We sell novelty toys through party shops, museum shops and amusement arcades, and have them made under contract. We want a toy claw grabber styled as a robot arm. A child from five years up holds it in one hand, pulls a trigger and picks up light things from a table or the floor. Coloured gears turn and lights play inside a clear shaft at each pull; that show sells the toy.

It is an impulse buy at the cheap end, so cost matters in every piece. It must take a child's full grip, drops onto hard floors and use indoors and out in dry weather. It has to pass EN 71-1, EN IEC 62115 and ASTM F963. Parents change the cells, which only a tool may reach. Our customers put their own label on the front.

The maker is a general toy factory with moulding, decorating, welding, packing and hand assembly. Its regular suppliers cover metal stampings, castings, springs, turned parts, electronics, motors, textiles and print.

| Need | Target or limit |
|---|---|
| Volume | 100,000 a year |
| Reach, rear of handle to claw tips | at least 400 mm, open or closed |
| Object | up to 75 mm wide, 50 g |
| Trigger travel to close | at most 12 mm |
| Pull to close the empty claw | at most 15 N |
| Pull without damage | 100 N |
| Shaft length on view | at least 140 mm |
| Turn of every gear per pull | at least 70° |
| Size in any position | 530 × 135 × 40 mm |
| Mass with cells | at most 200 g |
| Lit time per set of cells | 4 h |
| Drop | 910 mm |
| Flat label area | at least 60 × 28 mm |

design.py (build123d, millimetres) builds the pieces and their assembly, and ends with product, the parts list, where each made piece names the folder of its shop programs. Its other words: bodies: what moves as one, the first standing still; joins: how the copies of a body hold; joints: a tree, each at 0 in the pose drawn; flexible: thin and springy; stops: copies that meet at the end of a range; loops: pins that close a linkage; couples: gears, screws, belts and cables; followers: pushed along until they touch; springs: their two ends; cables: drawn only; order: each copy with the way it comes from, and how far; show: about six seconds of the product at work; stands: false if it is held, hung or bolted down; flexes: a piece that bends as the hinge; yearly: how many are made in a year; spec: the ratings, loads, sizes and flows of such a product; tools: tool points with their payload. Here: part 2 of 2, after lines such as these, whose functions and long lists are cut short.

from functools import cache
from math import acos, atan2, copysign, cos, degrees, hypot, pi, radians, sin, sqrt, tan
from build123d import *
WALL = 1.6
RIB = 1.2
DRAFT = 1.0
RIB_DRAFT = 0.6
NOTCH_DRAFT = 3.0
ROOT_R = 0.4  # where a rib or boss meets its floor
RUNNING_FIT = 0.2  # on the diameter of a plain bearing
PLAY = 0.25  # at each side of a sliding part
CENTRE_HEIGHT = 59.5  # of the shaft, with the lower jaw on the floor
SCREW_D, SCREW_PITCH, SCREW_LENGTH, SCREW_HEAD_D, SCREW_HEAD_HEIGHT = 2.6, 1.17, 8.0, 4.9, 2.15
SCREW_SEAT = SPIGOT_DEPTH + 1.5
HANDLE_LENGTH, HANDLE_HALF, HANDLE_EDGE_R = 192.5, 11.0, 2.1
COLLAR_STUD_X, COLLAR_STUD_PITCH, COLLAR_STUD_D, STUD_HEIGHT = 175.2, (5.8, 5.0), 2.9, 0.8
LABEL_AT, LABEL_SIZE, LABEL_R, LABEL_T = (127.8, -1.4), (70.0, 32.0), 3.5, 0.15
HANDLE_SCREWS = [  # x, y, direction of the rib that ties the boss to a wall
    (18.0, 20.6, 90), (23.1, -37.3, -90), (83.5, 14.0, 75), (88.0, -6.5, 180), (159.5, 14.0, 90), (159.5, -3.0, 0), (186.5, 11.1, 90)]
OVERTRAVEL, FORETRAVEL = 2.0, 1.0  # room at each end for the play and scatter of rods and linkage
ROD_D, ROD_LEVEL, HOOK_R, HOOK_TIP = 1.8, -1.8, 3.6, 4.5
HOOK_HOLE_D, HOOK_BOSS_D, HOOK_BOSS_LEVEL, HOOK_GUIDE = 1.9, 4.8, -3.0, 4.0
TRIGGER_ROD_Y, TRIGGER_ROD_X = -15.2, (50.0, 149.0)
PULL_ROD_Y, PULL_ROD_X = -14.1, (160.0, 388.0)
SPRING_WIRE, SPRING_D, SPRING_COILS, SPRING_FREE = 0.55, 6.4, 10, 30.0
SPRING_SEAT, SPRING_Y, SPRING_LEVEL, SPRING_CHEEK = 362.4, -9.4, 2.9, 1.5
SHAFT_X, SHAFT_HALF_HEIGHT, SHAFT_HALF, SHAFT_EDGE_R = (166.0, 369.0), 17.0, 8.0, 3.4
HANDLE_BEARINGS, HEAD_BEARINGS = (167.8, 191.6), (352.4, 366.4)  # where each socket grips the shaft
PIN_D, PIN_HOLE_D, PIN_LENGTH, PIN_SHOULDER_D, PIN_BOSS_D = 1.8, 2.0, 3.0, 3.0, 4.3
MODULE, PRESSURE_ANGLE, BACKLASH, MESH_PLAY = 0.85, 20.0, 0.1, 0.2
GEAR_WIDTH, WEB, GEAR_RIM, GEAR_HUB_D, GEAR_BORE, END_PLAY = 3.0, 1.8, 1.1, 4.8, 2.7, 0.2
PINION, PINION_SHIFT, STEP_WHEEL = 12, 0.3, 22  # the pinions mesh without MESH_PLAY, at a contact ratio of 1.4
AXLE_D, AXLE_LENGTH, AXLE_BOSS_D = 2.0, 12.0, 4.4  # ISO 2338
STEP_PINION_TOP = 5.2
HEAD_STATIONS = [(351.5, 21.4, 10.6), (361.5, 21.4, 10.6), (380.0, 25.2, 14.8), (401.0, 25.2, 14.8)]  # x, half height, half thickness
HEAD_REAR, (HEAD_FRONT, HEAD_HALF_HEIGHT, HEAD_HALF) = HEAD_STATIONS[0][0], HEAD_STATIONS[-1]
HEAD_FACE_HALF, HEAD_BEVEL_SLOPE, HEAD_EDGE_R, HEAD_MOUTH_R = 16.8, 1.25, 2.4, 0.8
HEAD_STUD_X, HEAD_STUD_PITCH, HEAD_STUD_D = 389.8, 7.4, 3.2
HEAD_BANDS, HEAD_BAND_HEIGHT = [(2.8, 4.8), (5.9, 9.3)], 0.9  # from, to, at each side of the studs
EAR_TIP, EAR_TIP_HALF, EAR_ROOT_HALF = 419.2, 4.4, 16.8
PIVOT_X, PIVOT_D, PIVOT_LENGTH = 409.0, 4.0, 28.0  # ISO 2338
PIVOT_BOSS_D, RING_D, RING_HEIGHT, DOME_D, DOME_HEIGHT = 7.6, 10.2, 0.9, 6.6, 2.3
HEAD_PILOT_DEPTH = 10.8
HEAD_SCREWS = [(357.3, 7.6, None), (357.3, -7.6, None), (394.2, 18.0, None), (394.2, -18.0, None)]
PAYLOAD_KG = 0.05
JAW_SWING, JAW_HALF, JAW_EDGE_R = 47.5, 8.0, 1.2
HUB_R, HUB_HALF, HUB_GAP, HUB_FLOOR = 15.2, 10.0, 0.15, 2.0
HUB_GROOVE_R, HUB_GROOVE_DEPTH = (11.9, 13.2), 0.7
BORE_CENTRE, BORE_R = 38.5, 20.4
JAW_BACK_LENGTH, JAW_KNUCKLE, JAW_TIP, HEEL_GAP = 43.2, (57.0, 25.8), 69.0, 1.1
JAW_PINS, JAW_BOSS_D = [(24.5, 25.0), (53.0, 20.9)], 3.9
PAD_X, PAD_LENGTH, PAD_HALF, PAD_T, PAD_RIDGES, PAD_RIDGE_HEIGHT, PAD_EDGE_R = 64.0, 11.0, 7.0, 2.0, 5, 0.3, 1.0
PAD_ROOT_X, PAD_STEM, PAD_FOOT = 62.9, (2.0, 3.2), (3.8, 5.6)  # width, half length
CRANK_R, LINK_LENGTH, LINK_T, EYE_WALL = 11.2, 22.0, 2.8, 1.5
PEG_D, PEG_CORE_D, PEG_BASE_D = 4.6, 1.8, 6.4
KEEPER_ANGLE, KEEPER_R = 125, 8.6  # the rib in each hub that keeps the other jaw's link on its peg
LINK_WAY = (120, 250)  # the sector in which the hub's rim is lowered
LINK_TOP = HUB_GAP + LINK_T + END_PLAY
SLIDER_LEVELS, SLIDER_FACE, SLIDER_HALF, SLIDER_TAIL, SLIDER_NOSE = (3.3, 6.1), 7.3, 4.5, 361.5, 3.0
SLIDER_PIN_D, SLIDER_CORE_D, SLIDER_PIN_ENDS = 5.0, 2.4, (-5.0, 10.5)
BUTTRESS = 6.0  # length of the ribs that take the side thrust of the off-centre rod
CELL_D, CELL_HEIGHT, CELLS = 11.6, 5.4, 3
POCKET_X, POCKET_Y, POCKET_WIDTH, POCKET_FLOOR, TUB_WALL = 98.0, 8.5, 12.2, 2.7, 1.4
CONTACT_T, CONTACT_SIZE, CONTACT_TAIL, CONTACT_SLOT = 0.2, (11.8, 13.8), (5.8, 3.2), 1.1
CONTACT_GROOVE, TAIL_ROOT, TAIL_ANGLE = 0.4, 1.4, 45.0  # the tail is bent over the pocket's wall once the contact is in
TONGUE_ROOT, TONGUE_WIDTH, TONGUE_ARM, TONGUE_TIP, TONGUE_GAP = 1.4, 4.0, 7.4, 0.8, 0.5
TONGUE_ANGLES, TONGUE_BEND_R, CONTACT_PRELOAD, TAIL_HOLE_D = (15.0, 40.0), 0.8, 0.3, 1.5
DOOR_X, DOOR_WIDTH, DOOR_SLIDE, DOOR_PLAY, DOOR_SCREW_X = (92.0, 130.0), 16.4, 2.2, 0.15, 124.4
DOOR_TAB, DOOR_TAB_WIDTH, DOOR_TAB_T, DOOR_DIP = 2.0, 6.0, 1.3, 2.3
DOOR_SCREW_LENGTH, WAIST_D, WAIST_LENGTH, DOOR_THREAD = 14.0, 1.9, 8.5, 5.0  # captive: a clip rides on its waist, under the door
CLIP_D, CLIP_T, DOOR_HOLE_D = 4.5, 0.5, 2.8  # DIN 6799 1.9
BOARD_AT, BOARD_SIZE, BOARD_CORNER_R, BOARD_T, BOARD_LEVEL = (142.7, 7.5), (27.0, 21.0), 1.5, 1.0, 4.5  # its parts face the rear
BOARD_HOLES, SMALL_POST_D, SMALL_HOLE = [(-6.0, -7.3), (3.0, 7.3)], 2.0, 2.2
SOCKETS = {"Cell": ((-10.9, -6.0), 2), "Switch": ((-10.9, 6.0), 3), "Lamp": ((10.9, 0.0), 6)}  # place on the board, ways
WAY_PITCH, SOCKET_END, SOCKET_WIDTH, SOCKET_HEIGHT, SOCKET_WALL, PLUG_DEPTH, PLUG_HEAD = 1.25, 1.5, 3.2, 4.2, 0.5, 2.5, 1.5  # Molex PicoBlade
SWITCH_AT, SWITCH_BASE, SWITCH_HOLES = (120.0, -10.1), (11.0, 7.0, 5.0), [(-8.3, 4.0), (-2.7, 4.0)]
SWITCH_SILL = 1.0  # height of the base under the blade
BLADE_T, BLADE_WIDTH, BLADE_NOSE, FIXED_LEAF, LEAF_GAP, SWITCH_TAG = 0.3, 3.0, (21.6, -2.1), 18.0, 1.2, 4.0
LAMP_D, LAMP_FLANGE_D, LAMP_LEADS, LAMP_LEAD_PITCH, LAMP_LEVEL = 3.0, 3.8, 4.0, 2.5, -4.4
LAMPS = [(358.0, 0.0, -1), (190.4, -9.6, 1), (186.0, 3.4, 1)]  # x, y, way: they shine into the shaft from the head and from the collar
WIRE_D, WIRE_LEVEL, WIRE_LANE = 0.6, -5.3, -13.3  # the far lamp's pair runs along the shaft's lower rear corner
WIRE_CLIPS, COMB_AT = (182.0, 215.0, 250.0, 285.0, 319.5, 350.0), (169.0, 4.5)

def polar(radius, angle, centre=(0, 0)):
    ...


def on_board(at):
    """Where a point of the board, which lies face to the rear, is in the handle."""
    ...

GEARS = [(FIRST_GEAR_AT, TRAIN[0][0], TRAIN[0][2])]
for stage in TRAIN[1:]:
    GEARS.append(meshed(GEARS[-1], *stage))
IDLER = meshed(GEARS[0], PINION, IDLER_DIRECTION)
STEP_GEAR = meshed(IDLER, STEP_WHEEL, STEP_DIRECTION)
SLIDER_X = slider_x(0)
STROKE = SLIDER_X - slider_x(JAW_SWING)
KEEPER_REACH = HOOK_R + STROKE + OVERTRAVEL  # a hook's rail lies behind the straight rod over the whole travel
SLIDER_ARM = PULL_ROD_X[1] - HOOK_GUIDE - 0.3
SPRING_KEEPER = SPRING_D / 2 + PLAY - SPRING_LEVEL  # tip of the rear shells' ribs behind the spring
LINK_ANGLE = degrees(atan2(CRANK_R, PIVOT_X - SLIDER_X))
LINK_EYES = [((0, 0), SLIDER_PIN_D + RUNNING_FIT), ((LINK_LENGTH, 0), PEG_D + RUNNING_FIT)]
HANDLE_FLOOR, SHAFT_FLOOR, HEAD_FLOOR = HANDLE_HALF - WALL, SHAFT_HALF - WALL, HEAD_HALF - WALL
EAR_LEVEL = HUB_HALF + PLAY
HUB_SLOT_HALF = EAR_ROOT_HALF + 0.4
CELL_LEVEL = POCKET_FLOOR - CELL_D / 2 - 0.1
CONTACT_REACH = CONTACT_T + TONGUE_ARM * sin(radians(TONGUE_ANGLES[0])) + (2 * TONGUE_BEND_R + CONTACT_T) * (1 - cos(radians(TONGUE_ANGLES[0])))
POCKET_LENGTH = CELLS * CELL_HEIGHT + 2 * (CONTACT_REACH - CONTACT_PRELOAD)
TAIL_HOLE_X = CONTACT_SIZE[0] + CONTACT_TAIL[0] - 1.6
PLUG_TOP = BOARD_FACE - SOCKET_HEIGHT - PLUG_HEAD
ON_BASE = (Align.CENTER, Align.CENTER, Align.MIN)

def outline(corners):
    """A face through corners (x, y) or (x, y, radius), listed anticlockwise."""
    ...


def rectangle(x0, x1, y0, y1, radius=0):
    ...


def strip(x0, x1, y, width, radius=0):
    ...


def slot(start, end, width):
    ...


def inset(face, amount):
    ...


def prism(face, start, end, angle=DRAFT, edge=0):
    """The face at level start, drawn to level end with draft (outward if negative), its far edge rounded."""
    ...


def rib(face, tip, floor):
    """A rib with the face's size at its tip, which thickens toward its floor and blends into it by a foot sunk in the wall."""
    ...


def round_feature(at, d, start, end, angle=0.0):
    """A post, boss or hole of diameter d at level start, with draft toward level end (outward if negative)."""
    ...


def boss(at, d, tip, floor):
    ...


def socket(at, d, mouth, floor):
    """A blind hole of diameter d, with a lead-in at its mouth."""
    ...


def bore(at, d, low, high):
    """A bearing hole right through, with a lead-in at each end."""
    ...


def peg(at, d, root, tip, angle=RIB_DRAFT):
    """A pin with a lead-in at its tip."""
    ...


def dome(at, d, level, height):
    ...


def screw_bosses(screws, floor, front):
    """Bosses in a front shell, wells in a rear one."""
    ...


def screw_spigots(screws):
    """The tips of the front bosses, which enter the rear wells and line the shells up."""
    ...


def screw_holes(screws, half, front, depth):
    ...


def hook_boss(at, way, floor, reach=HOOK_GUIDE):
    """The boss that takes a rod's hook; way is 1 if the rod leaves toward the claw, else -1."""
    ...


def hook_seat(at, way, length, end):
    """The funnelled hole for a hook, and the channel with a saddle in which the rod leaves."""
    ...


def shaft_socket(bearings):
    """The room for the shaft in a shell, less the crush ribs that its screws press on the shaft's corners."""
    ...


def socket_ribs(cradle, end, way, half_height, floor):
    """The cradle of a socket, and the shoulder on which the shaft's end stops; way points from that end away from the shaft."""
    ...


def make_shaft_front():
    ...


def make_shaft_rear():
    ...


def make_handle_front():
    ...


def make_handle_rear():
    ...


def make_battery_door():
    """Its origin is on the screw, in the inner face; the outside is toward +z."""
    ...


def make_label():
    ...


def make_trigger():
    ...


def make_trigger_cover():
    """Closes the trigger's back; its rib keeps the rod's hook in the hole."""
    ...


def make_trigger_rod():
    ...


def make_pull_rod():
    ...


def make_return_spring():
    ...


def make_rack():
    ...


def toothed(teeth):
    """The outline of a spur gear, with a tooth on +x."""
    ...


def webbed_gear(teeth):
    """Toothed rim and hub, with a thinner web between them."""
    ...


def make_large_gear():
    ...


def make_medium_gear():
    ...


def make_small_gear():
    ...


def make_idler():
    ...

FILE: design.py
def make_step_gear():
    with BuildPart() as gear:
        add(webbed_gear(STEP_WHEEL))
        extrude(toothed(PINION), amount=STEP_PINION_TOP)
        add(bore((0, 0), GEAR_BORE, -GEAR_WIDTH / 2, STEP_PINION_TOP), mode=Mode.SUBTRACT)
    return gear.part


# Head


def head_section(x, half_height, half, grow):
    """Half of the eight-sided section at x, grown all round."""
    lean, slant = tan(radians(DRAFT)), hypot(1, HEAD_BEVEL_SLOPE)
    face = HEAD_FACE_HALF + grow * (slant - 1) / HEAD_BEVEL_SLOPE
    top, level = half_height + grow, half + grow
    knee = (level - HEAD_BEVEL_SLOPE * (top - face)) / (1 - HEAD_BEVEL_SLOPE * lean)
    side = [(top, 0), (top - knee * lean, knee, HEAD_EDGE_R + grow), (face, level, HEAD_EDGE_R + grow)]
    return Plane.YZ.offset(x) * outline(side + [(-c[0], *c[1:]) for c in reversed(side)])


@cache
def head_body(grow=0.0):
    """One half of the head without its ear, grown all round."""
    stations = [(HEAD_REAR - 2, *HEAD_STATIONS[0][1:]), *HEAD_STATIONS[1:-1], (HEAD_FRONT + 2, *HEAD_STATIONS[-1][1:])]
    with BuildPart() as solid:
        loft([head_section(*station, grow) for station in stations], ruled=True)
        add(prism(strip(HEAD_REAR - grow, HEAD_FRONT + grow, 0, 3 * HEAD_HALF_HEIGHT), 0, HEAD_HALF + 2), mode=Mode.INTERSECT)
    return solid.part


def ear_plan(wall=0.0):
    side = [(HEAD_FRONT - 4, -EAR_ROOT_HALF), (HEAD_FRONT, -EAR_ROOT_HALF), (EAR_TIP, -EAR_TIP_HALF, 1.0 + WALL)]
    plan = outline(side + [(c[0], -c[1], *c[2:]) for c in reversed(side)])
    return inset(plan, wall) if wall else plan


@cache
def head_skin():
    pivot = (PIVOT_X, 0)
    with BuildPart() as skin:
        add(head_body())
        fillet([e for e in skin.faces().sort_by(Axis.X)[0].edges() if e.center().Z > 0.1], HEAD_MOUTH_R)
        for x0, x1 in [sorted((HEAD_STUD_X + side * a, HEAD_STUD_X + side * b)) for a, b in HEAD_BANDS for side in (1, -1)]:
            with BuildPart():
                extrude(head_section(x0, HEAD_HALF_HEIGHT, HEAD_HALF, HEAD_BAND_HEIGHT), amount=x1 - x0, dir=(1, 0, 0))
                add(prism(strip(x0, x1, 0, 3 * HEAD_HALF_HEIGHT), 0, HEAD_HALF + 2, RIB_DRAFT), mode=Mode.INTERSECT)
        add([dome((HEAD_STUD_X, k * HEAD_STUD_PITCH), HEAD_STUD_D, HEAD_HALF, STUD_HEIGHT) for k in (-1, 0, 1)])
        add(prism(ear_plan(), EAR_LEVEL, HEAD_HALF, edge=0.5))
        add(round_feature(pivot, RING_D, HEAD_HALF, HEAD_HALF + RING_HEIGHT, 20))
        add(dome(pivot, DOME_D, HEAD_HALF + RING_HEIGHT, DOME_HEIGHT))
    return skin.part


def head_shell(front):
    floor, mouth_floor, pivot = HEAD_FLOOR, HEAD_STATIONS[0][2] - WALL, (PIVOT_X, 0)
    at_mouth, at_nose = HEAD_SCREWS[:2], HEAD_SCREWS[2:]
    rail_tip, rail_y = SLIDER_FACE + PLAY if front else LINK_TOP, SLIDER_PIN_D / 2 + PLAY + RIB / 2
    with BuildPart() as room:
        add(head_body(-WALL))
        add(prism(ear_plan(WALL), EAR_LEVEL - 1, floor))
        add(prism(strip(HEAD_FRONT - WALL - 2, EAR_TIP + 1, 0, 2 * HUB_SLOT_HALF), 0, EAR_LEVEL))
        add(boss(pivot, PIVOT_BOSS_D, EAR_LEVEL, floor), mode=Mode.SUBTRACT)
        add(socket_ribs(HEAD_BEARINGS[1], SHAFT_X[1], 1, HEAD_HALF_HEIGHT, floor), mode=Mode.SUBTRACT)
        for side in (1, -1):  # rails for the slider's pin
            add(rib(strip(SHAFT_X[1] + RIB / 2, SLIDER_X + 2.5, side * rail_y, RIB), rail_tip, floor), mode=Mode.SUBTRACT)
        if front:
            for x in (SLIDER_X - k * STROKE / 2 for k in range(3)):
                add(rib(rectangle(x - RIB / 2, x + RIB / 2, -rail_y - BUTTRESS, -rail_y), rail_tip, floor), mode=Mode.SUBTRACT)
        else:  # one rail keeps the rod's hook in the slider, and one the spring on its seat
            add(rib(strip(PULL_ROD_X[1] - KEEPER_REACH, PULL_ROD_X[1] + 1, PULL_ROD_Y, RIB), PLAY - HOOK_BOSS_LEVEL, floor), mode=Mode.SUBTRACT)
            add(rib(strip(SHAFT_X[1] + RIB / 2, SLIDER_ARM + WALL + FORETRAVEL, SPRING_Y, RIB), SPRING_KEEPER, floor), mode=Mode.SUBTRACT)
        add(shaft_socket(HEAD_BEARINGS))
        add(screw_bosses(at_mouth, mouth_floor, front) + screw_bosses(at_nose, floor, front), mode=Mode.SUBTRACT)
    with BuildPart() as shell:
        add(head_skin())
        add(room.part, mode=Mode.SUBTRACT)
        if front:
            add(screw_spigots(HEAD_SCREWS))
        add(screw_holes(at_mouth, HEAD_HALF, front, mouth_floor) + screw_holes(at_nose, HEAD_HALF, front, HEAD_PILOT_DEPTH), mode=Mode.SUBTRACT)
        add(socket(pivot, PIVOT_D + 0.1, EAR_LEVEL, PIVOT_LENGTH / 2 + 0.3), mode=Mode.SUBTRACT)
        if not front:
            mirror(about=Plane.XY, mode=Mode.REPLACE)
    return shell.part


def make_head_front():
    return head_shell(front=True)


def make_head_rear():
    return head_shell(front=False)


# Jaws and linkage


@cache
def arm_plan(hub):
    """The jaw's side view, cut back to this radius round the pivot; its back lies on the head when it is open."""
    root = polar(PIVOT_X - HEAD_FRONT, 180 - JAW_SWING)
    shoulder = polar(JAW_BACK_LENGTH, 90 - JAW_SWING, root)
    with BuildSketch() as plan:
        add(outline([(0, HEEL_GAP), (BORE_CENTRE, HEEL_GAP), (BORE_CENTRE, PAD_T), (JAW_TIP, PAD_T), (*JAW_KNUCKLE, 3), (*shoulder, 3), root]))
        with Locations((BORE_CENTRE, 0)):
            Circle(BORE_R, mode=Mode.SUBTRACT)
        Circle(hub, mode=Mode.SUBTRACT)
    return plan.face()


@cache
def arm_room(wall):
    with BuildSketch() as plan:
        add(inset(arm_plan(HUB_R + 2 * HUB_GAP), wall))
        if wall >= WALL:
            fillet(plan.vertices().sort_by_distance((HUB_R, 0, 0))[0], 0.7)
    return plan.face()


def stem_notch():
    return prism(strip(PAD_ROOT_X - PAD_STEM[0] / 2, PAD_ROOT_X + PAD_STEM[0] / 2, PAD_T + WALL / 2, WALL + 1), 0, PAD_STEM[1], NOTCH_DRAFT)


def link_notch():
    with BuildPart() as notch:
        add(prism(outline([(0, 0), *[polar(3 * HUB_R, a) for a in (LINK_WAY[0], sum(LINK_WAY) / 2, LINK_WAY[1])]]), 0, LINK_TOP, NOTCH_DRAFT))
        add(round_feature((0, 0), 2 * (HUB_R + 3 * HUB_GAP), 0, LINK_TOP, NOTCH_DRAFT), mode=Mode.INTERSECT)
    return notch.part


def arm_shell(hub, boss_d):
    with BuildPart() as arm:
        add(prism(arm_plan(hub), 0, JAW_HALF))
        fillet([e for e in arm.edges().group_by(Axis.Z)[-1] if hypot(*tuple(e @ 0.5)[:2]) > hub + 0.5], JAW_EDGE_R)
        add(prism(arm_room(WALL), 0, JAW_HALF - WALL), mode=Mode.SUBTRACT)
        add([boss(at, boss_d, 0, JAW_HALF - WALL) for at in JAW_PINS])
        add(stem_notch(), mode=Mode.SUBTRACT)
    return arm.part


def make_jaw():
    """The half of a jaw that carries the hub; upper and lower jaw are the same piece, turned over."""
    floor, crank = HUB_HALF - HUB_FLOOR, polar(CRANK_R, 270 - JAW_SWING)
    with BuildPart() as jaw:
        add(arm_shell(HUB_R - 1, PIN_SHOULDER_D))
        with BuildPart() as hub:
            add(round_feature((0, 0), 2 * HUB_R, 0, HUB_HALF, DRAFT))
            fillet(hub.edges().group_by(Axis.Z)[-1], 0.7)
            with BuildSketch(Plane.XY.offset(HUB_HALF)):
                Circle(HUB_GROOVE_R[1])
                Circle(HUB_GROOVE_R[0], mode=Mode.SUBTRACT)
            extrude(amount=-HUB_GROOVE_DEPTH, mode=Mode.SUBTRACT)
        # Inside the hub: the bearing, the crank peg on its spoke, a way out for the link and a keeper for the other one
        add(round_feature((0, 0), 2 * (HUB_R - WALL), 0, floor, DRAFT), mode=Mode.SUBTRACT)
        add(link_notch(), mode=Mode.SUBTRACT)
        add(boss((0, 0), PIVOT_BOSS_D, 0, floor))
        add(rib(slot((0, 0), crank, RIB), LINK_TOP, floor))
        add(rib(slot((0, 0), polar(KEEPER_R, KEEPER_ANGLE), RIB), 0, floor))
        add(round_feature(crank, PEG_BASE_D, LINK_TOP - ROOT_R / 10, floor + ROOT_R, -RIB_DRAFT))
        add(round_feature((0, 0), 2 * (HUB_R + 2 * HUB_GAP), 0, HUB_GAP), mode=Mode.SUBTRACT)
        add(peg(crank, PEG_D, LINK_TOP, HUB_GAP))
        fillet([e for e in jaw.edges().filter_by(GeomType.CIRCLE) if abs(e.radius - PEG_D / 2) < 0.01 and e.arc_center.Z > LINK_TOP - 0.1], ROOT_R)
        add(round_feature(crank, PEG_CORE_D, floor, 0, -RIB_DRAFT), mode=Mode.SUBTRACT)
        add(bore((0, 0), PIVOT_D + RUNNING_FIT, HUB_GAP, HUB_HALF), mode=Mode.SUBTRACT)
        add([peg(at, PIN_D, 0, -PIN_LENGTH) for at in JAW_PINS])
    return jaw.part


def make_jaw_cover():
    with BuildPart() as cover:
        add(arm_shell(HUB_R + 2 * HUB_GAP, JAW_BOSS_D))
        add([socket(at, PIN_HOLE_D, 0, JAW_HALF - WALL) for at in JAW_PINS], mode=Mode.SUBTRACT)
        mirror(about=Plane.XY, mode=Mode.REPLACE)
    return cover.part


def make_pad():
    """A ridged sole, bonded on, with a stem whose foot is trapped between the halves of the jaw."""
    x0, step = PAD_X - PAD_LENGTH / 2, PAD_LENGTH / PAD_RIDGES
    ridges = [(x0 + (k + f) * step, y) for k in range(PAD_RIDGES) for f, y in ((0, PAD_RIDGE_HEIGHT), (0.2, 0), (0.8, 0))]
    with BuildPart() as pad:
        add(prism(outline([*ridges, (x0 + PAD_LENGTH, PAD_RIDGE_HEIGHT), (x0 + PAD_LENGTH, PAD_T, PAD_EDGE_R), (x0, PAD_T, PAD_EDGE_R)]), 0, PAD_HALF, RIB_DRAFT))
        for (width, half), y0, y1 in ((PAD_STEM, PAD_T - 0.5, PAD_T + WALL + 0.5), (PAD_FOOT, PAD_T + WALL, PAD_T + WALL + 1.7)):
            add(prism(rectangle(PAD_ROOT_X - width / 2, PAD_ROOT_X + width / 2, y0, y1), 0, half, NOTCH_DRAFT))
        mirror(about=Plane.XY)
    return pad.part


def make_link():
    with BuildPart() as link:
        with BuildSketch():
            for at, d in LINK_EYES:
                with Locations(at):
                    Circle(d / 2 + EYE_WALL)
            flank = degrees(acos((SLIDER_PIN_D - PEG_D) / (2 * LINK_LENGTH)))
            side = [polar(d / 2 + EYE_WALL, -flank, at) for at, d in LINK_EYES]
            Polygon(*side, *[(x, -y) for x, y in reversed(side)], align=None)
        extrude(amount=LINK_T)
        add([bore(at, d, 0, LINK_T) for at, d in LINK_EYES], mode=Mode.SUBTRACT)
    return link.part


def make_slider():
    pin, hook, nose, arm = (SLIDER_X, 0), (PULL_ROD_X[1], PULL_ROD_Y), SLIDER_X + SLIDER_NOSE, SLIDER_ARM
    foot = PULL_ROD_Y - HOOK_BOSS_D / 2 - 0.3
    front = [(arm, foot, 2), (hook[0] + 2.8, foot, 2.5), (nose, -SLIDER_HALF, 3), (nose, SLIDER_HALF, 2.5)]
    with BuildPart() as slider:
        add(prism(outline([(SLIDER_TAIL, -SLIDER_HALF, 1), (arm, -SLIDER_HALF, 1.5), *front, (SLIDER_TAIL, SLIDER_HALF, 1)]), *SLIDER_LEVELS, 0))
        add(prism(outline([*front, (arm, SLIDER_HALF, 2)]), SLIDER_LEVELS[1], SLIDER_FACE, 0))
        add([peg(pin, SLIDER_PIN_D, root, tip) for root, tip in zip((SLIDER_LEVELS[0], SLIDER_FACE), SLIDER_PIN_ENDS)])
        add([round_feature(pin, SLIDER_CORE_D, SLIDER_LEVELS[0], end, -RIB_DRAFT) for end in SLIDER_PIN_ENDS], mode=Mode.SUBTRACT)
        add(hook_boss(hook, -1, SLIDER_LEVELS[0]))
        # The spring's seat, between two cheeks
        low, high, back = SPRING_Y - SPRING_D / 2 - PLAY, SPRING_Y + SPRING_D / 2 + PLAY, arm - SPRING_CHEEK
        add(prism(outline([(back, low - RIB), (arm + WALL, low - RIB), (arm + WALL, high + WALL), (back, high + WALL),
                           (back, high), (arm, high), (arm, low), (back, low)]), SLIDER_LEVELS[1], SPRING_LEVEL - SPRING_D / 2, RIB_DRAFT))
        add(hook_seat(hook, -1, HOOK_GUIDE + 1, SLIDER_FACE), mode=Mode.SUBTRACT)
    return slider.part


# Electrics


def contact_tongue():
    """A contact's tongue, as (length, bend) in turn; lengths in mm, bends in degrees."""
    return [(TONGUE_ROOT, TONGUE_ANGLES[0]), (TONGUE_ARM, -TONGUE_ANGLES[1]), (TONGUE_TIP, 0)]


def tongue_flat_length():
    return sum(length + radians(abs(bend)) * (TONGUE_BEND_R + 0.43 * CONTACT_T) for length, bend in contact_tongue())


def contact_window():
    """The opening from which the tongue is cut: x from, x to, width."""
    return TONGUE_ROOT - 0.4, tongue_flat_length() + TONGUE_GAP, TONGUE_WIDTH + 2 * TONGUE_GAP


def contact_corners():
    (length, width), (tail, tail_width) = CONTACT_SIZE, CONTACT_TAIL
    side = [(0, -width / 2, 0.5), (length, -width / 2, 0.8), (length, -tail_width / 2, 0.2), (length + tail, -tail_width / 2, 0.8)]
    return side + [(x, -y, r) for x, y, r in reversed(side)]


def bent_strip(start, width, runs):
    """A strip of the contact's sheet from x = start on, through (length, bend) in turn."""
    with BuildPart() as part:
        with BuildLine(Plane.XZ):
            at, heading, radius = (start, CONTACT_T / 2), 0, TONGUE_BEND_R + CONTACT_T / 2
            for length, bend in runs:
                leave, at = at, polar(length, heading, at)
                Line(leave, at)
                if bend:
                    side = copysign(90, bend)
                    centre = polar(radius, heading + side, at)
                    ThreePointArc(*[polar(radius, heading - side + f * bend, centre) for f in (0, 0.5, 1)])
                    heading += bend
                    at = polar(radius, heading - side, centre)
        with BuildSketch(Plane.YZ.offset(start)):
            with Locations((0, CONTACT_T / 2)):
                Rectangle(width, CONTACT_T)
        sweep()
    return part.part


def contact_blank():
    """A plate with a spring tongue and a straight solder tail; x points into the pocket, z toward the cells."""
    start, end, width = contact_window()
    with BuildPart() as contact:
        with BuildSketch():
            add(outline(contact_corners()))
            add(strip(start, end, 0, width, 0.2), mode=Mode.SUBTRACT)
            with Locations((TAIL_HOLE_X, 0)):
                Circle(TAIL_HOLE_D / 2, mode=Mode.SUBTRACT)
        extrude(amount=CONTACT_T)
        add(bent_strip(0, TONGUE_WIDTH, contact_tongue()))
    return contact.part


def tail_bend():
    """Where the tail's bend begins, its length, and the move that takes the rest of the straight tail to its place."""
    start, arc = CONTACT_SIZE[0] + TAIL_ROOT, radians(TAIL_ANGLE) * (TONGUE_BEND_R + CONTACT_T / 2)
    return start, arc, Pos(start, 0, -TONGUE_BEND_R) * Rot(Y=TAIL_ANGLE) * Pos(-start - arc, 0, TONGUE_BEND_R)


def make_cell_contact():
    """The contact as fitted, with its tail bent over the pocket's wall."""
    start, arc, move = tail_bend()
    with BuildPart() as tail:
        add(contact_blank())
        split(bisect_by=Plane.YZ.offset(start + arc))
    with BuildPart() as contact:
        add(contact_blank())
        split(bisect_by=Plane.YZ.offset(start), keep=Keep.BOTTOM)
        add(bent_strip(start - 0.5, CONTACT_TAIL[1], [(0.5, -TAIL_ANGLE)]))
        add(move * tail.part)
    return contact.part


def make_flasher_board():
    with BuildPart() as board:
        with BuildSketch():
            RectangleRounded(*BOARD_SIZE, BOARD_CORNER_R)
            with Locations(*BOARD_HOLES):
                Circle(SMALL_HOLE / 2, mode=Mode.SUBTRACT)
        extrude(amount=BOARD_T)
    return board.part


def plug_stem(ways, grow=0.0):
    """The plan of a plug where it enters its socket, with the key that lets it go in one way only."""
    length, width = (ways - 1) * WAY_PITCH + 2 * (SOCKET_END - SOCKET_WALL + grow), SOCKET_WIDTH - 2 * (SOCKET_WALL - grow)
    with BuildSketch() as plan:
        Rectangle(width, length)
        Rectangle(SOCKET_WIDTH / 2, 2 * (SOCKET_WALL + grow), align=(Align.MIN, Align.CENTER))
    return plan.face()


def make_socket(ways):
    with BuildPart() as header:
        Box(SOCKET_WIDTH, (ways - 1) * WAY_PITCH + 2 * SOCKET_END, SOCKET_HEIGHT, align=ON_BASE)
        add(prism(plug_stem(ways), SOCKET_HEIGHT - PLUG_DEPTH, SOCKET_HEIGHT, 0), mode=Mode.SUBTRACT)
    return header.part


def make_plug(ways):
    with BuildPart() as plug:
        Box(SOCKET_WIDTH, (ways - 1) * WAY_PITCH + 2 * SOCKET_END, PLUG_HEAD, align=ON_BASE)
        add(prism(plug_stem(ways, 0.01), 0, -PLUG_DEPTH, 0))
    return plug.part


def make_cell():
    with BuildPart() as cell:
        Cylinder(CELL_D / 2, CELL_HEIGHT - 0.3, align=ON_BASE)
        fillet(cell.edges().filter_by(GeomType.CIRCLE), 0.4)
        Cylinder(CELL_D / 2 - 1.3, CELL_HEIGHT, align=ON_BASE)
    return cell.part


def make_lamp():
    with BuildPart() as lamp:
        Cylinder(LAMP_FLANGE_D / 2, 1, align=ON_BASE)
        Cylinder(LAMP_D / 2, 3.7, align=ON_BASE)
        with Locations((0, 0, 3.7)):
            Sphere(LAMP_D / 2)
        with Locations((0, 0, -LAMP_LEADS)), GridLocations(LAMP_LEAD_PITCH, 0, 2, 1):
            Box(0.5, 0.5, LAMP_LEADS, align=ON_BASE)
    return lamp.part


def make_leaf_switch():
    """Base, fixed leaf and solder tags; the origin is at the root of the moving blade."""
    length, height, width = SWITCH_BASE
    with BuildPart() as switch:
        add(prism(rectangle(-length, 0, -SWITCH_SILL, height - SWITCH_SILL, 0.5), -width / 2, width / 2, 0))
        with BuildSketch():
            add(strip(-length - SWITCH_TAG, FIXED_LEAF, LEAF_GAP, BLADE_T))
            add(strip(-length - SWITCH_TAG, -1, 0, BLADE_T))
        extrude(amount=BLADE_WIDTH / 2, both=True)
        with Locations(*SWITCH_HOLES):
            Cylinder(SMALL_HOLE / 2, width, mode=Mode.SUBTRACT)
    return switch.part


def make_switch_blade():
    (x, y), t = BLADE_NOSE, BLADE_T
    with BuildPart() as blade:
        with BuildSketch():
            Polygon((0, -t / 2), (x - 2.1, -t / 2), (x, y), (x + 1.6, y + 1.5), (x + 1.4, y + 1.7), (x, y + 0.4), (x - 2, t / 2), (0, t / 2), align=None)
        extrude(amount=BLADE_WIDTH / 2, both=True)
    return blade.part


# Standard parts


def pan_head_screw(shank):
    """shank: its profile (radius, z) from the tip up to the head."""
    with BuildPart() as screw:
        with BuildSketch(Plane.XZ):
            Polygon(*shank, (SCREW_HEAD_D / 2, 0), (SCREW_HEAD_D / 2, 1.25), (1.65, SCREW_HEAD_HEIGHT), (0, SCREW_HEAD_HEIGHT), align=None)
        revolve(axis=Axis.Z)
        with BuildSketch(Plane.XY.offset(SCREW_HEAD_HEIGHT)):
            Rectangle(2.6, 0.6)
            Rectangle(0.6, 2.6)
        extrude(amount=-1.2, mode=Mode.SUBTRACT)
    return screw.part


def make_screw():
    return pan_head_screw([(0, -SCREW_LENGTH), (0.25, -SCREW_LENGTH), (SCREW_D / 2, 2.1 - SCREW_LENGTH), (SCREW_D / 2, 0)])


def make_door_screw():
    tip = -DOOR_SCREW_LENGTH
    return pan_head_screw([(0, tip), (WAIST_D / 2, tip), (SCREW_D / 2, tip + 0.6), (SCREW_D / 2, -WAIST_LENGTH), (WAIST_D / 2, -WAIST_LENGTH), (WAIST_D / 2, 0)])


def make_door_clip():
    with BuildPart() as clip:
        with BuildSketch():
            Circle(CLIP_D / 2)
            Circle(WAIST_D / 2, mode=Mode.SUBTRACT)
            Rectangle(CLIP_D, 0.88 * WAIST_D, align=(Align.MIN, Align.CENTER), mode=Mode.SUBTRACT)
        extrude(amount=CLIP_T)
    return clip.part


def make_dowel(d, length):
    with BuildPart() as dowel:
        Cylinder(d / 2, length, align=ON_BASE)
        chamfer(dowel.edges().filter_by(GeomType.CIRCLE), d / 10)
    return dowel.part


def place(x=0.0, y=0.0, level=0.0, turn=0.0):
    """Stands a piece up in the product."""
    return Location((x, -level, CENTRE_HEIGHT + y), (90, 0, 0)) * Rot(Z=turn)


def spot(x, y, level=0.0):
    return [round(v, 3) for v in (x, -level, CENTRE_HEIGHT + y)]


def lead(colour, *points):
    """A wire through points (x, y, level)."""
    spots = [spot(*p) for p in points]
    ways = [[b - a for a, b in zip(spots[max(k - 1, 0)], spots[min(k + 1, len(spots) - 1)])] for k in range(len(spots))]
    return {"d": WIRE_D, "finish": f"{colour} plastic", "through": [["frame", at, [round(v / hypot(*way), 3) for v in way]] for at, way in zip(spots, ways)]}


def from_plug(name, pin, way):
    """The first points of a wire: out of a plug, whose pins count from the lowest, and round a bend along x."""
    at, ways = SOCKETS[name]
    x, y = on_board(at)
    y += (pin - (ways - 1) / 2) * WAY_PITCH
    return [(x, y, PLUG_TOP), (x + way * 0.7, y, PLUG_TOP - 1.7), (x + way * 2.6, y, PLUG_TOP - 2.5)]

def cell_lead(colour, pin, wall, way):
    """Along the top of the cell pocket to the tail at this wall, with slack to plug it in while the rear shell is held beside the front one."""
    hole = (tail_bend()[2] * Pos(TAIL_HOLE_X, 0, CONTACT_T / 2)).position
    x, level, lane = wall + way * hole.Z, POCKET_FLOOR - CONTACT_SIZE[0] + hole.X, POCKET_Y + POCKET_WIDTH / 2 + 3 + 0.8 * pin
    along = [(POCKET_X + POCKET_LENGTH + 5, lane - 0.5, -4.5), (POCKET_X + POCKET_LENGTH, lane, -4.0), (POCKET_X + 8, lane, 0.0)]
    loop = [(x - 1, lane, 4.5), (x - 3, lane - 3.5, 5.0)] if way > 0 else [(POCKET_X + 3, lane - 0.5, 5.0), (POCKET_X + 7, lane - 4, 7.0), (x - 5, lane - 4, 7.0)]
    return lead(colour, *from_plug("Cell", pin, -1), *along, *loop, (x - 1.2, POCKET_Y + 0.8, level - way * 1.2), (x, POCKET_Y, level))


def switch_lead(pin, tag):
    """Between the switch and the cell pocket to one tag."""
    x, y, lane = SWITCH_AT[0] - SWITCH_BASE[0] - SWITCH_TAG + 1 + tag, SWITCH_AT[1] + tag, -2.6 + 0.5 * pin
    return lead("yellow", *from_plug("Switch", pin, -1), (SWITCH_AT[0] + 2, lane, -4.7), (x + 5, lane, -4.7), (x + 0.8, lane - 2.2, -4.7),
                (x, y + 1.0, -3.8), (x, y, -BLADE_WIDTH / 2))


def lamp_lead(pin):
    """Between the collar's screws, through the comb and behind the step gear, to one leg of a lamp."""
    (x, y, way), side, spread = LAMPS[pin // 2], pin % 2 - 0.5, (pin - len(LAMPS) + 0.5) * WIRE_D
    leg_x, leg_y, (comb_x, comb_y) = x - way * LAMP_LEADS, y + way * side * LAMP_LEAD_PITCH, COMB_AT
    run = [(comb_x - 7, comb_y + 1 + 1.4 * spread), (comb_x - 2, comb_y + spread), (comb_x + 1, comb_y + spread)]
    if y < comb_y - WALL:  # down past the step gear's sleeve
        run += [(comb_x + 4.5 + spread, comb_y - 3 + spread / 2), (comb_x + 6 + spread, STEP_GEAR[0][1] - 3)]
    if way < 0:  # along the clips, and round the head's lower screw
        lane, turn = WIRE_LANE + side * WIRE_D, leg_x + 2.5 - side * WIRE_D
        run += [(WIRE_CLIPS[0] - 5.5 + spread, lane + 2.5), (WIRE_CLIPS[0] - 4, lane + 0.2), *[(at + step, lane) for at in WIRE_CLIPS for step in (-2, 2)], (x + 2.5, lane),
                (turn - 0.7, lane + 1.2), (turn, lane + 4), (turn, leg_y - 2.2), (turn - 0.7, leg_y - 0.6)]
    else:
        run += [(leg_x - 6, leg_y + 0.5)]
    return lead("white" if pin % 2 else "red", *from_plug("Lamp", pin, 1), *[(*at, WIRE_LEVEL) for at in run], (leg_x, leg_y, LAMP_LEVEL))


if __name__ == "__main__":
    large_gear, medium_gear, small_gear = make_large_gear(), make_medium_gear(), make_small_gear()
    jaw, jaw_cover, pad, link = make_jaw(), make_jaw_cover(), make_pad(), make_link()
    screw, cell, lamp, contact = make_screw(), make_cell(), make_lamp(), make_cell_contact()
    gear_places = [place(*at, 0, angle) for at, _, angle in GEARS]
    turned_over, along_x = Rot(X=180), Rot(Y=90)
    upper_jaw = place(PIVOT_X, turn=JAW_SWING)
    lower_jaw = place(PIVOT_X) * turned_over * Rot(Z=JAW_SWING)
    contact_level = POCKET_FLOOR - CONTACT_SIZE[0]
    first_cell = POCKET_X + CONTACT_REACH - CONTACT_PRELOAD
    lamp_places = [place(x, y, LAMP_LEVEL) * Rot(Y=90 * way) * Rot(Z=90) for x, y, way in LAMPS]
    board = place(*BOARD_AT, BOARD_LEVEL) * turned_over
    socket_at = {name: board * Pos(*at, BOARD_T) for name, (at, _) in SOCKETS.items()}
    ways = {name: count for name, (_, count) in SOCKETS.items()}
    assembly = Compound(children=[
        place() * make_handle_rear(),  # Handle rear-1
        place() * make_handle_front(),  # Handle front-1
        place(DOOR_SCREW_X, POCKET_Y, -HANDLE_FLOOR) * turned_over * make_battery_door(),  # Battery door-1
        place(*LABEL_AT, HANDLE_HALF) * make_label(),  # Label-1
        place() * make_shaft_rear(),  # Shaft rear-1
        place() * make_shaft_front(),  # Shaft front-1
        place() * make_head_rear(),  # Head rear-1
        place() * make_head_front(),  # Head front-1
        place() * make_trigger(),  # Trigger-1
        place() * make_trigger_cover(),  # Trigger cover-1
        place(TRIGGER_ROD_X[0], TRIGGER_ROD_Y, ROD_LEVEL) * make_trigger_rod(),  # Trigger rod-1
        place(SPRING_SEAT, SPRING_Y, SPRING_LEVEL) * along_x * make_return_spring(),  # Return spring-1
        place() * make_rack(),  # Rack-1
        place(PULL_ROD_X[0], PULL_ROD_Y, ROD_LEVEL) * make_pull_rod(),  # Pull rod-1
        place() * make_slider(),  # Slider-1
        place(SLIDER_X, 0, HUB_GAP, -LINK_ANGLE) * link,  # Link-1
        place(SLIDER_X, 0, -HUB_GAP - LINK_T, LINK_ANGLE) * link,  # Link-2
        place(PIVOT_X, 0, -PIVOT_LENGTH / 2) * make_dowel(PIVOT_D, PIVOT_LENGTH),  # Pivot pin-1
        *[at * jaw for at in (upper_jaw, lower_jaw)],  # Jaw
        *[at * jaw_cover for at in (upper_jaw, lower_jaw)],  # Jaw cover
        *[at * pad for at in (upper_jaw, lower_jaw)],  # Pad
        place(*STEP_GEAR[0], 0, STEP_GEAR[2]) * make_step_gear(),  # Step gear-1
        place(*IDLER[0], 0, IDLER[2]) * make_idler(),  # Idler-1
        place(*IDLER[0], -AXLE_LENGTH / 2) * make_dowel(AXLE_D, AXLE_LENGTH),  # Idler axle-1
        gear_places[0] * large_gear,  # Large green gear-1
        gear_places[1] * medium_gear,  # Medium orange gear-1
        gear_places[2] * small_gear,  # Small blue gear-1
        gear_places[3] * medium_gear,  # Medium purple gear-1
        gear_places[4] * small_gear,  # Small orange gear-1
        gear_places[5] * medium_gear,  # Medium blue gear-1
        gear_places[6] * small_gear,  # Small purple gear-1
        gear_places[7] * large_gear,  # Large green gear-2
        board * make_flasher_board(),  # Flasher board-1
        socket_at["Cell"] * make_socket(ways["Cell"]),  # Cell socket-1
        socket_at["Switch"] * make_socket(ways["Switch"]),  # Switch socket-1
        socket_at["Lamp"] * make_socket(ways["Lamp"]),  # Lamp socket-1
        socket_at["Cell"] * Pos(Z=SOCKET_HEIGHT) * make_plug(ways["Cell"]),  # Cell plug-1
        socket_at["Switch"] * Pos(Z=SOCKET_HEIGHT) * make_plug(ways["Switch"]),  # Switch plug-1
        socket_at["Lamp"] * Pos(Z=SOCKET_HEIGHT) * make_plug(ways["Lamp"]),  # Lamp plug-1
        place(*SWITCH_AT) * make_leaf_switch(),  # Leaf switch-1
        place(*SWITCH_AT) * make_switch_blade(),  # Switch blade-1
        *[at * lamp for at in lamp_places],  # LED
        place(POCKET_X, POCKET_Y, contact_level) * Rot(Y=-90) * turned_over * contact,  # Cell contact-1
        place(POCKET_X + POCKET_LENGTH, POCKET_Y, contact_level) * Rot(Y=-90) * contact,  # Cell contact-2
        *[place(first_cell + k * CELL_HEIGHT, POCKET_Y, CELL_LEVEL) * along_x * cell for k in range(CELLS)],  # Cell
        *[place(x, y, -SCREW_SEAT) * turned_over * screw for x, y, _ in HANDLE_SCREWS],  # Handle screw
        *[place(x, y, -SCREW_SEAT) * turned_over * screw for x, y, _ in HEAD_SCREWS],  # Head screw
        place(DOOR_SCREW_X, POCKET_Y, DOOR_DIP - HANDLE_HALF) * turned_over * make_door_screw(),  # Door screw-1
        place(DOOR_SCREW_X, POCKET_Y, DOOR_DIP - HANDLE_FLOOR) * make_door_clip(),  # Door clip-1
    ])

BLUE, RED, WHITE = "#0a5fd2 plastic", "#e3251f plastic", "white plastic"
GREEN, ORANGE, SKY, PURPLE = "#a6e46e plastic", "#ffa276 plastic", "#74c2e8 plastic", "#dc8ede plastic"
ACROSS, BACK, FRONT, REAR = [0, -1, 0], [-1, 0, 0], [0, -1, 0], [0, 1, 0]
SCREW = f"TAPPING {SCREW_D}x{SCREW_LENGTH:g}"
GEAR_COPIES = ["Large green gear-1", "Medium orange gear-1", "Small blue gear-1", "Medium purple gear-1",
               "Small orange gear-1", "Medium blue gear-1", "Small purple gear-1", "Large green gear-2"]
WHEELS = [("step gear", "Step gear-1", STEP_GEAR), ("idler", "Idler-1", IDLER), *[(f"gear {k + 1}", GEAR_COPIES[k], g) for k, g in enumerate(GEARS)]]


def made(folder, material, finish, **more):
    return {"folder": folder, "material": material, "finish": finish, **more}


def copies(name, count):
    return [f"{name}-{k + 1}" for k in range(count)]


def put(names, way=REAR, travel=30):
    return {"put": names if isinstance(names, list) else [names], "from": way, "travel": travel}


product = {
    "name": "Light-up robot arm gear grabber (toy trigger claw)",
    "yearly": 100000,
    "pieces": {
        "Handle front": made("handle_front", "ABS", BLUE),
        "Handle rear": made("handle_rear", "ABS", BLUE),
        "Battery door": made("battery_door", "ABS", BLUE),
        "Label": made("label", "PET", "#ffd20a plastic"),
        "Shaft front": made("shaft_front", "PC", "clear"),
        "Shaft rear": made("shaft_rear", "PC", "clear"),
        "Head front": made("head_front", "ABS", RED),
        "Head rear": made("head_rear", "ABS", RED),
        "Trigger": made("trigger", "ABS", RED),
        "Trigger cover": made("trigger_cover", "ABS", RED),
        "Trigger rod": made("trigger_rod", "spring steel", "nickel"),
        "Pull rod": made("pull_rod", "spring steel", "nickel"),
        "Return spring": made("return_spring", "spring steel", "steel"),
        "Rack": made("rack", "acetal (POM)", WHITE),
        "Slider": made("slider", "acetal (POM)", WHITE),
        "Link": made("link", "PA6", WHITE),
        "Jaw": made("jaw", "ABS", RED),
        "Jaw cover": made("jaw_cover", "ABS", RED),
        "Pad": made("pad", "TPE", "#0a5fd2 rubber"),
        "Step gear": made("step_gear", "PA6", WHITE),
        "Idler": made("idler", "acetal (POM)", WHITE),
        "Large green gear": made("large_gear", "ABS", GREEN),
        "Medium orange gear": made("medium_gear", "ABS", ORANGE),
        "Medium purple gear": made("medium_gear", "ABS", PURPLE),
        "Medium blue gear": made("medium_gear", "ABS", SKY),
        "Small blue gear": made("small_gear", "ABS", SKY),
        "Small orange gear": made("small_gear", "ABS", ORANGE),
        "Small purple gear": made("small_gear", "ABS", PURPLE),
        "Cell contact": made("cell_contact", "spring steel", "nickel", flexible=True, set=True),
        "Flasher board": made("flasher_board", "FR4", "green"),
        "Pivot pin": {"bought": f"ISO2338 {PIVOT_D:g}x{PIVOT_LENGTH:g}"},
        "Idler axle": {"bought": f"ISO2338 {AXLE_D:g}x{AXLE_LENGTH:g}"},
        "Handle screw": {"bought": SCREW},
        "Head screw": {"bought": SCREW},
        "Door screw": {"bought": f"captive tapping screw {SCREW_D}x{DOOR_SCREW_LENGTH:g}", "material": "steel", "finish": "zinc steel", "grams": 0.5,
                       "threads": [{"male": True, "d": SCREW_D, "pitch": -SCREW_PITCH, "from": [0, 0, -WAIST_LENGTH], "to": [0, 0, -DOOR_SCREW_LENGTH]}]},
        "Door clip": {"bought": f"DIN6799 {WAIST_D:g}"},
        **{f"{name} {part}": {"bought": f"wire-to-board {part}, {WAY_PITCH:g} mm pitch, {ways} ways, keyed, 1 A", "material": "PA6", "finish": WHITE, "grams": 0.1}
           for name, (_, ways) in SOCKETS.items() for part in ("socket", "plug")},
        "LED": {"bought": "LED 3", "finish": "clear"},  # one red, one green and one blue under one name
        "Cell": {"bought": "LR44 alkaline button cell 1.5 V 0.11 Ah", "material": "steel", "finish": "nickel", "grams": 1.9},
        "Leaf switch": {"bought": "leaf switch, normally open, 16 V 0.5 A", "material": "PA6", "finish": "black plastic", "grams": 0.5},
        "Switch blade": {"bought": "leaf switch, normally open, 16 V 0.5 A", "material": "phosphor bronze", "finish": "bronze", "grams": 0.2, "flexible": True},
    },
    "bodies": {
        "frame": ["Handle front-1"],
        # The hooks have 0.1 of play in their holes; trigger, rods, rack and slider move as one
        "trigger": ["Trigger-1", "Trigger cover-1", "Trigger rod-1", "Rack-1", "Pull rod-1", "Slider-1"],
        "upper link": ["Link-1"],
        "lower link": ["Link-2"],
        "upper jaw": ["Jaw-1", "Jaw cover-1", "Pad-1"],
        "lower jaw": ["Jaw-2", "Jaw cover-2", "Pad-2"],
        "switch blade": ["Switch blade-1"],
        **{name: [copy] for name, copy, _ in WHEELS},
    },
    "joins": [  # solvent cement between the halves of shaft, jaws and trigger, primed cyanoacrylate under the pads, hot melt on the lamps; the label is self-adhesive
        ["Shaft rear-1", "Shaft front-1", "glue"],
        *[[contact, "Handle rear-1", "stake"] for contact in copies("Cell contact", 2)],
        *[[f"{name} socket-1", "Flasher board-1", "solder"] for name in SOCKETS],
        *[[f"{name} plug-1", f"{name} socket-1", "press"] for name in SOCKETS],
        ["Jaw cover-1", "Jaw-1", "glue"], ["Jaw cover-2", "Jaw-2", "glue"],
        *[[f"Pad-{k}", f"{half}-{k}", "glue"] for k in (1, 2) for half in ("Jaw", "Jaw cover")],
        ["Trigger cover-1", "Trigger-1", "glue"],
        ["Label-1", "Handle front-1", "glue"],
        ["Door clip-1", "Door screw-1", "snap"],
        *[[lamp, "Shaft rear-1", "glue"] for lamp in copies("LED", len(LAMPS))],
    ],
    "joints": [
        {"name": "trigger", "type": "slide", "on": "frame", "moves": "trigger", "at": spot(TRIGGER_ROD_X[0], TRIGGER_ROD_Y), "axis": BACK, "range": [0, round(STROKE, 2)]},
        {"name": "upper jaw", "type": "hinge", "on": "frame", "moves": "upper jaw", "at": spot(PIVOT_X, 0), "axis": REAR, "range": [0, JAW_SWING]},
        {"name": "lower jaw", "type": "hinge", "on": "frame", "moves": "lower jaw", "at": spot(PIVOT_X, 0), "axis": FRONT, "range": [0, JAW_SWING]},
        {"name": "upper link", "type": "hinge", "on": "trigger", "moves": "upper link", "at": spot(SLIDER_X, 0, LINK_TOP / 2), "axis": ACROSS},
        {"name": "lower link", "type": "hinge", "on": "trigger", "moves": "lower link", "at": spot(SLIDER_X, 0, -LINK_TOP / 2), "axis": ACROSS},
        # The blade bends, closes after 1.2 mm of the rack's 2.6 mm lift, and then takes the other leaf along
        {"name": "switch", "type": "hinge", "on": "frame", "moves": "switch blade", "at": spot(*SWITCH_AT), "axis": ACROSS, "range": [0, 7], "flexes": "Switch blade-1"},
        *[{"name": name, "type": "hinge", "on": "frame", "moves": name, "at": spot(*gear[0]), "axis": ACROSS} for name, _, gear in WHEELS],
    ],
    "loops": [
        {"between": ["upper link", "upper jaw"], "at": spot(PIVOT_X, -CRANK_R, LINK_TOP / 2), "axis": ACROSS},
        {"between": ["lower link", "lower jaw"], "at": spot(PIVOT_X, CRANK_R, -LINK_TOP / 2), "axis": ACROSS},
    ],
    "stops": [
        {"joint": "trigger", "at": 0, "between": ["Jaw-1", "Head front-1"]},
        {"joint": "trigger", "at": round(STROKE, 2), "between": ["Pad-1", "Pad-2"]},
    ],
    "couples": [
        {"follows": "step gear", "drive": "trigger", "ratio": -degrees(2 / (MODULE * PINION)), "between": ["Step gear-1", "Rack-1"]},
        *[{"follows": b[0], "drive": a[0], "ratio": -a[2][1] / b[2][1], "between": [b[1], a[1]]} for a, b in zip(WHEELS, WHEELS[1:])],
    ],
    "followers": [{"joint": "switch", "between": ["Switch blade-1", "Rack-1"], "toward": -1}],
    "springs": [{"copy": "Return spring-1", "from": ["frame", spot(SPRING_SEAT, SPRING_Y, SPRING_LEVEL)], "to": ["trigger", spot(SLIDER_ARM, SPRING_Y, SPRING_LEVEL)]}],
    # One rail: 4.5 V from three LR44 cells, 26 mA with all lamps lit and under 5 microamps asleep, by the red and black leads.
    # The leaf switch wakes the flasher chip by the yellow pair; three outputs drive one lamp each at 7 mA, by a red and white pair.
    # Cells, switch and lamps are wired on the bench, each to a keyed plug with its own number of ways; no lead crosses a joint.
    "cables": [
        cell_lead("red", 1, POCKET_X, 1),
        cell_lead("black", 0, POCKET_X + POCKET_LENGTH, -1),
        switch_lead(0, 0),
        switch_lead(2, LEAF_GAP),
        *[lamp_lead(pin) for pin in range(2 * len(LAMPS))],
    ],
    # The front shells lie face down and carry every post and guide; all else comes from the rear, and the toy is turned only for its label.
    "order": [
        {"put": ["Handle front-1"]},
        put("Head front-1"),
        put("Shaft front-1"),
        put(["Idler axle-1", "Pivot pin-1"]),
        put("Rack-1"),
        *[put(copy) for _, copy, _ in WHEELS],
        {"group": "upper jaw", "steps": [{"put": ["Jaw-1"]}, put("Pad-1"), put("Jaw cover-1")]},
        put("@upper jaw", travel=40),
        put("Slider-1"),
        put("Link-1"),
        put("Link-2"),
        {"group": "lower jaw", "steps": [{"put": ["Jaw-2"]}, put("Pad-2", FRONT), put("Jaw cover-2", FRONT)]},
        put("@lower jaw", travel=40),
        put("Pull rod-1"),
        {"group": "trigger", "steps": [{"put": ["Trigger-1"]}, put("Trigger rod-1"), put("Trigger cover-1")]},
        put("@trigger"),
        {"group": "board", "steps": [{"put": ["Flasher board-1"]}, put([f"{name} socket-1" for name in SOCKETS])]},
        put("@board"),
        put(["Leaf switch-1", "Switch blade-1"]),
        put("Switch plug-1"),
        put("Return spring-1"),  # squeezed into its channel, last of the drive
        {"group": "lit half", "steps": [{"put": ["Shaft rear-1"]}, put(copies("LED", len(LAMPS)), FRONT)]},
        put("@lit half"),
        put(["Lamp plug-1", "Cell plug-1"]),
        put("Head rear-1"),
        {"group": "handle lid", "steps": [{"put": ["Handle rear-1"]}, put(copies("Cell contact", 2))]},
        put("@handle lid"),
        put(copies("Head screw", len(HEAD_SCREWS)) + copies("Handle screw", len(HANDLE_SCREWS))),
        *[put(cell) for cell in copies("Cell", CELLS)],
        {"group": "door", "steps": [{"put": ["Battery door-1"]}, put("Door screw-1"), put("Door clip-1", BACK, 10)]},
        {"put": ["@door"], "path": [[DOOR_SLIDE, 0, 0], [0, 20, 0]]},  # with its screw drawn back to the clip; the screw is then driven
        put("Label-1", FRONT),
    ],
    "show": [
        {"move": {"trigger": round(STROKE, 2)}, "light": True, "seconds": 1.5},
        {"light": True, "seconds": 0.6},
        {"move": {"trigger": 0}, "light": True, "seconds": 1.2},
        {"move": {"trigger": round(STROKE, 2)}, "light": True, "seconds": 1.2},
        {"move": {"trigger": 0}, "light": True, "seconds": 1.2},
    ],
    "stands": False,
    "tools": [{"on": "Pad-1", "at": spot(*polar(PAD_X, JAW_SWING, (PIVOT_X, 0))), "payload_kg": PAYLOAD_KG}],
    "spec": {
        "size": [457, None, 117],
        "grams": 165,
        "volts": 1.5 * CELLS,
        "run_hours": 4,
        "use": "toy, held",
        "drop_mm": 910,
        "work": [{"drive": "trigger", "by": "hand", "out": "upper jaw", "travel": JAW_SWING, "newtons": 120}],  # N mm at each jaw
        "loads": [{"joint": "trigger", "newtons": 100}],  # a child's full grip
    },
}
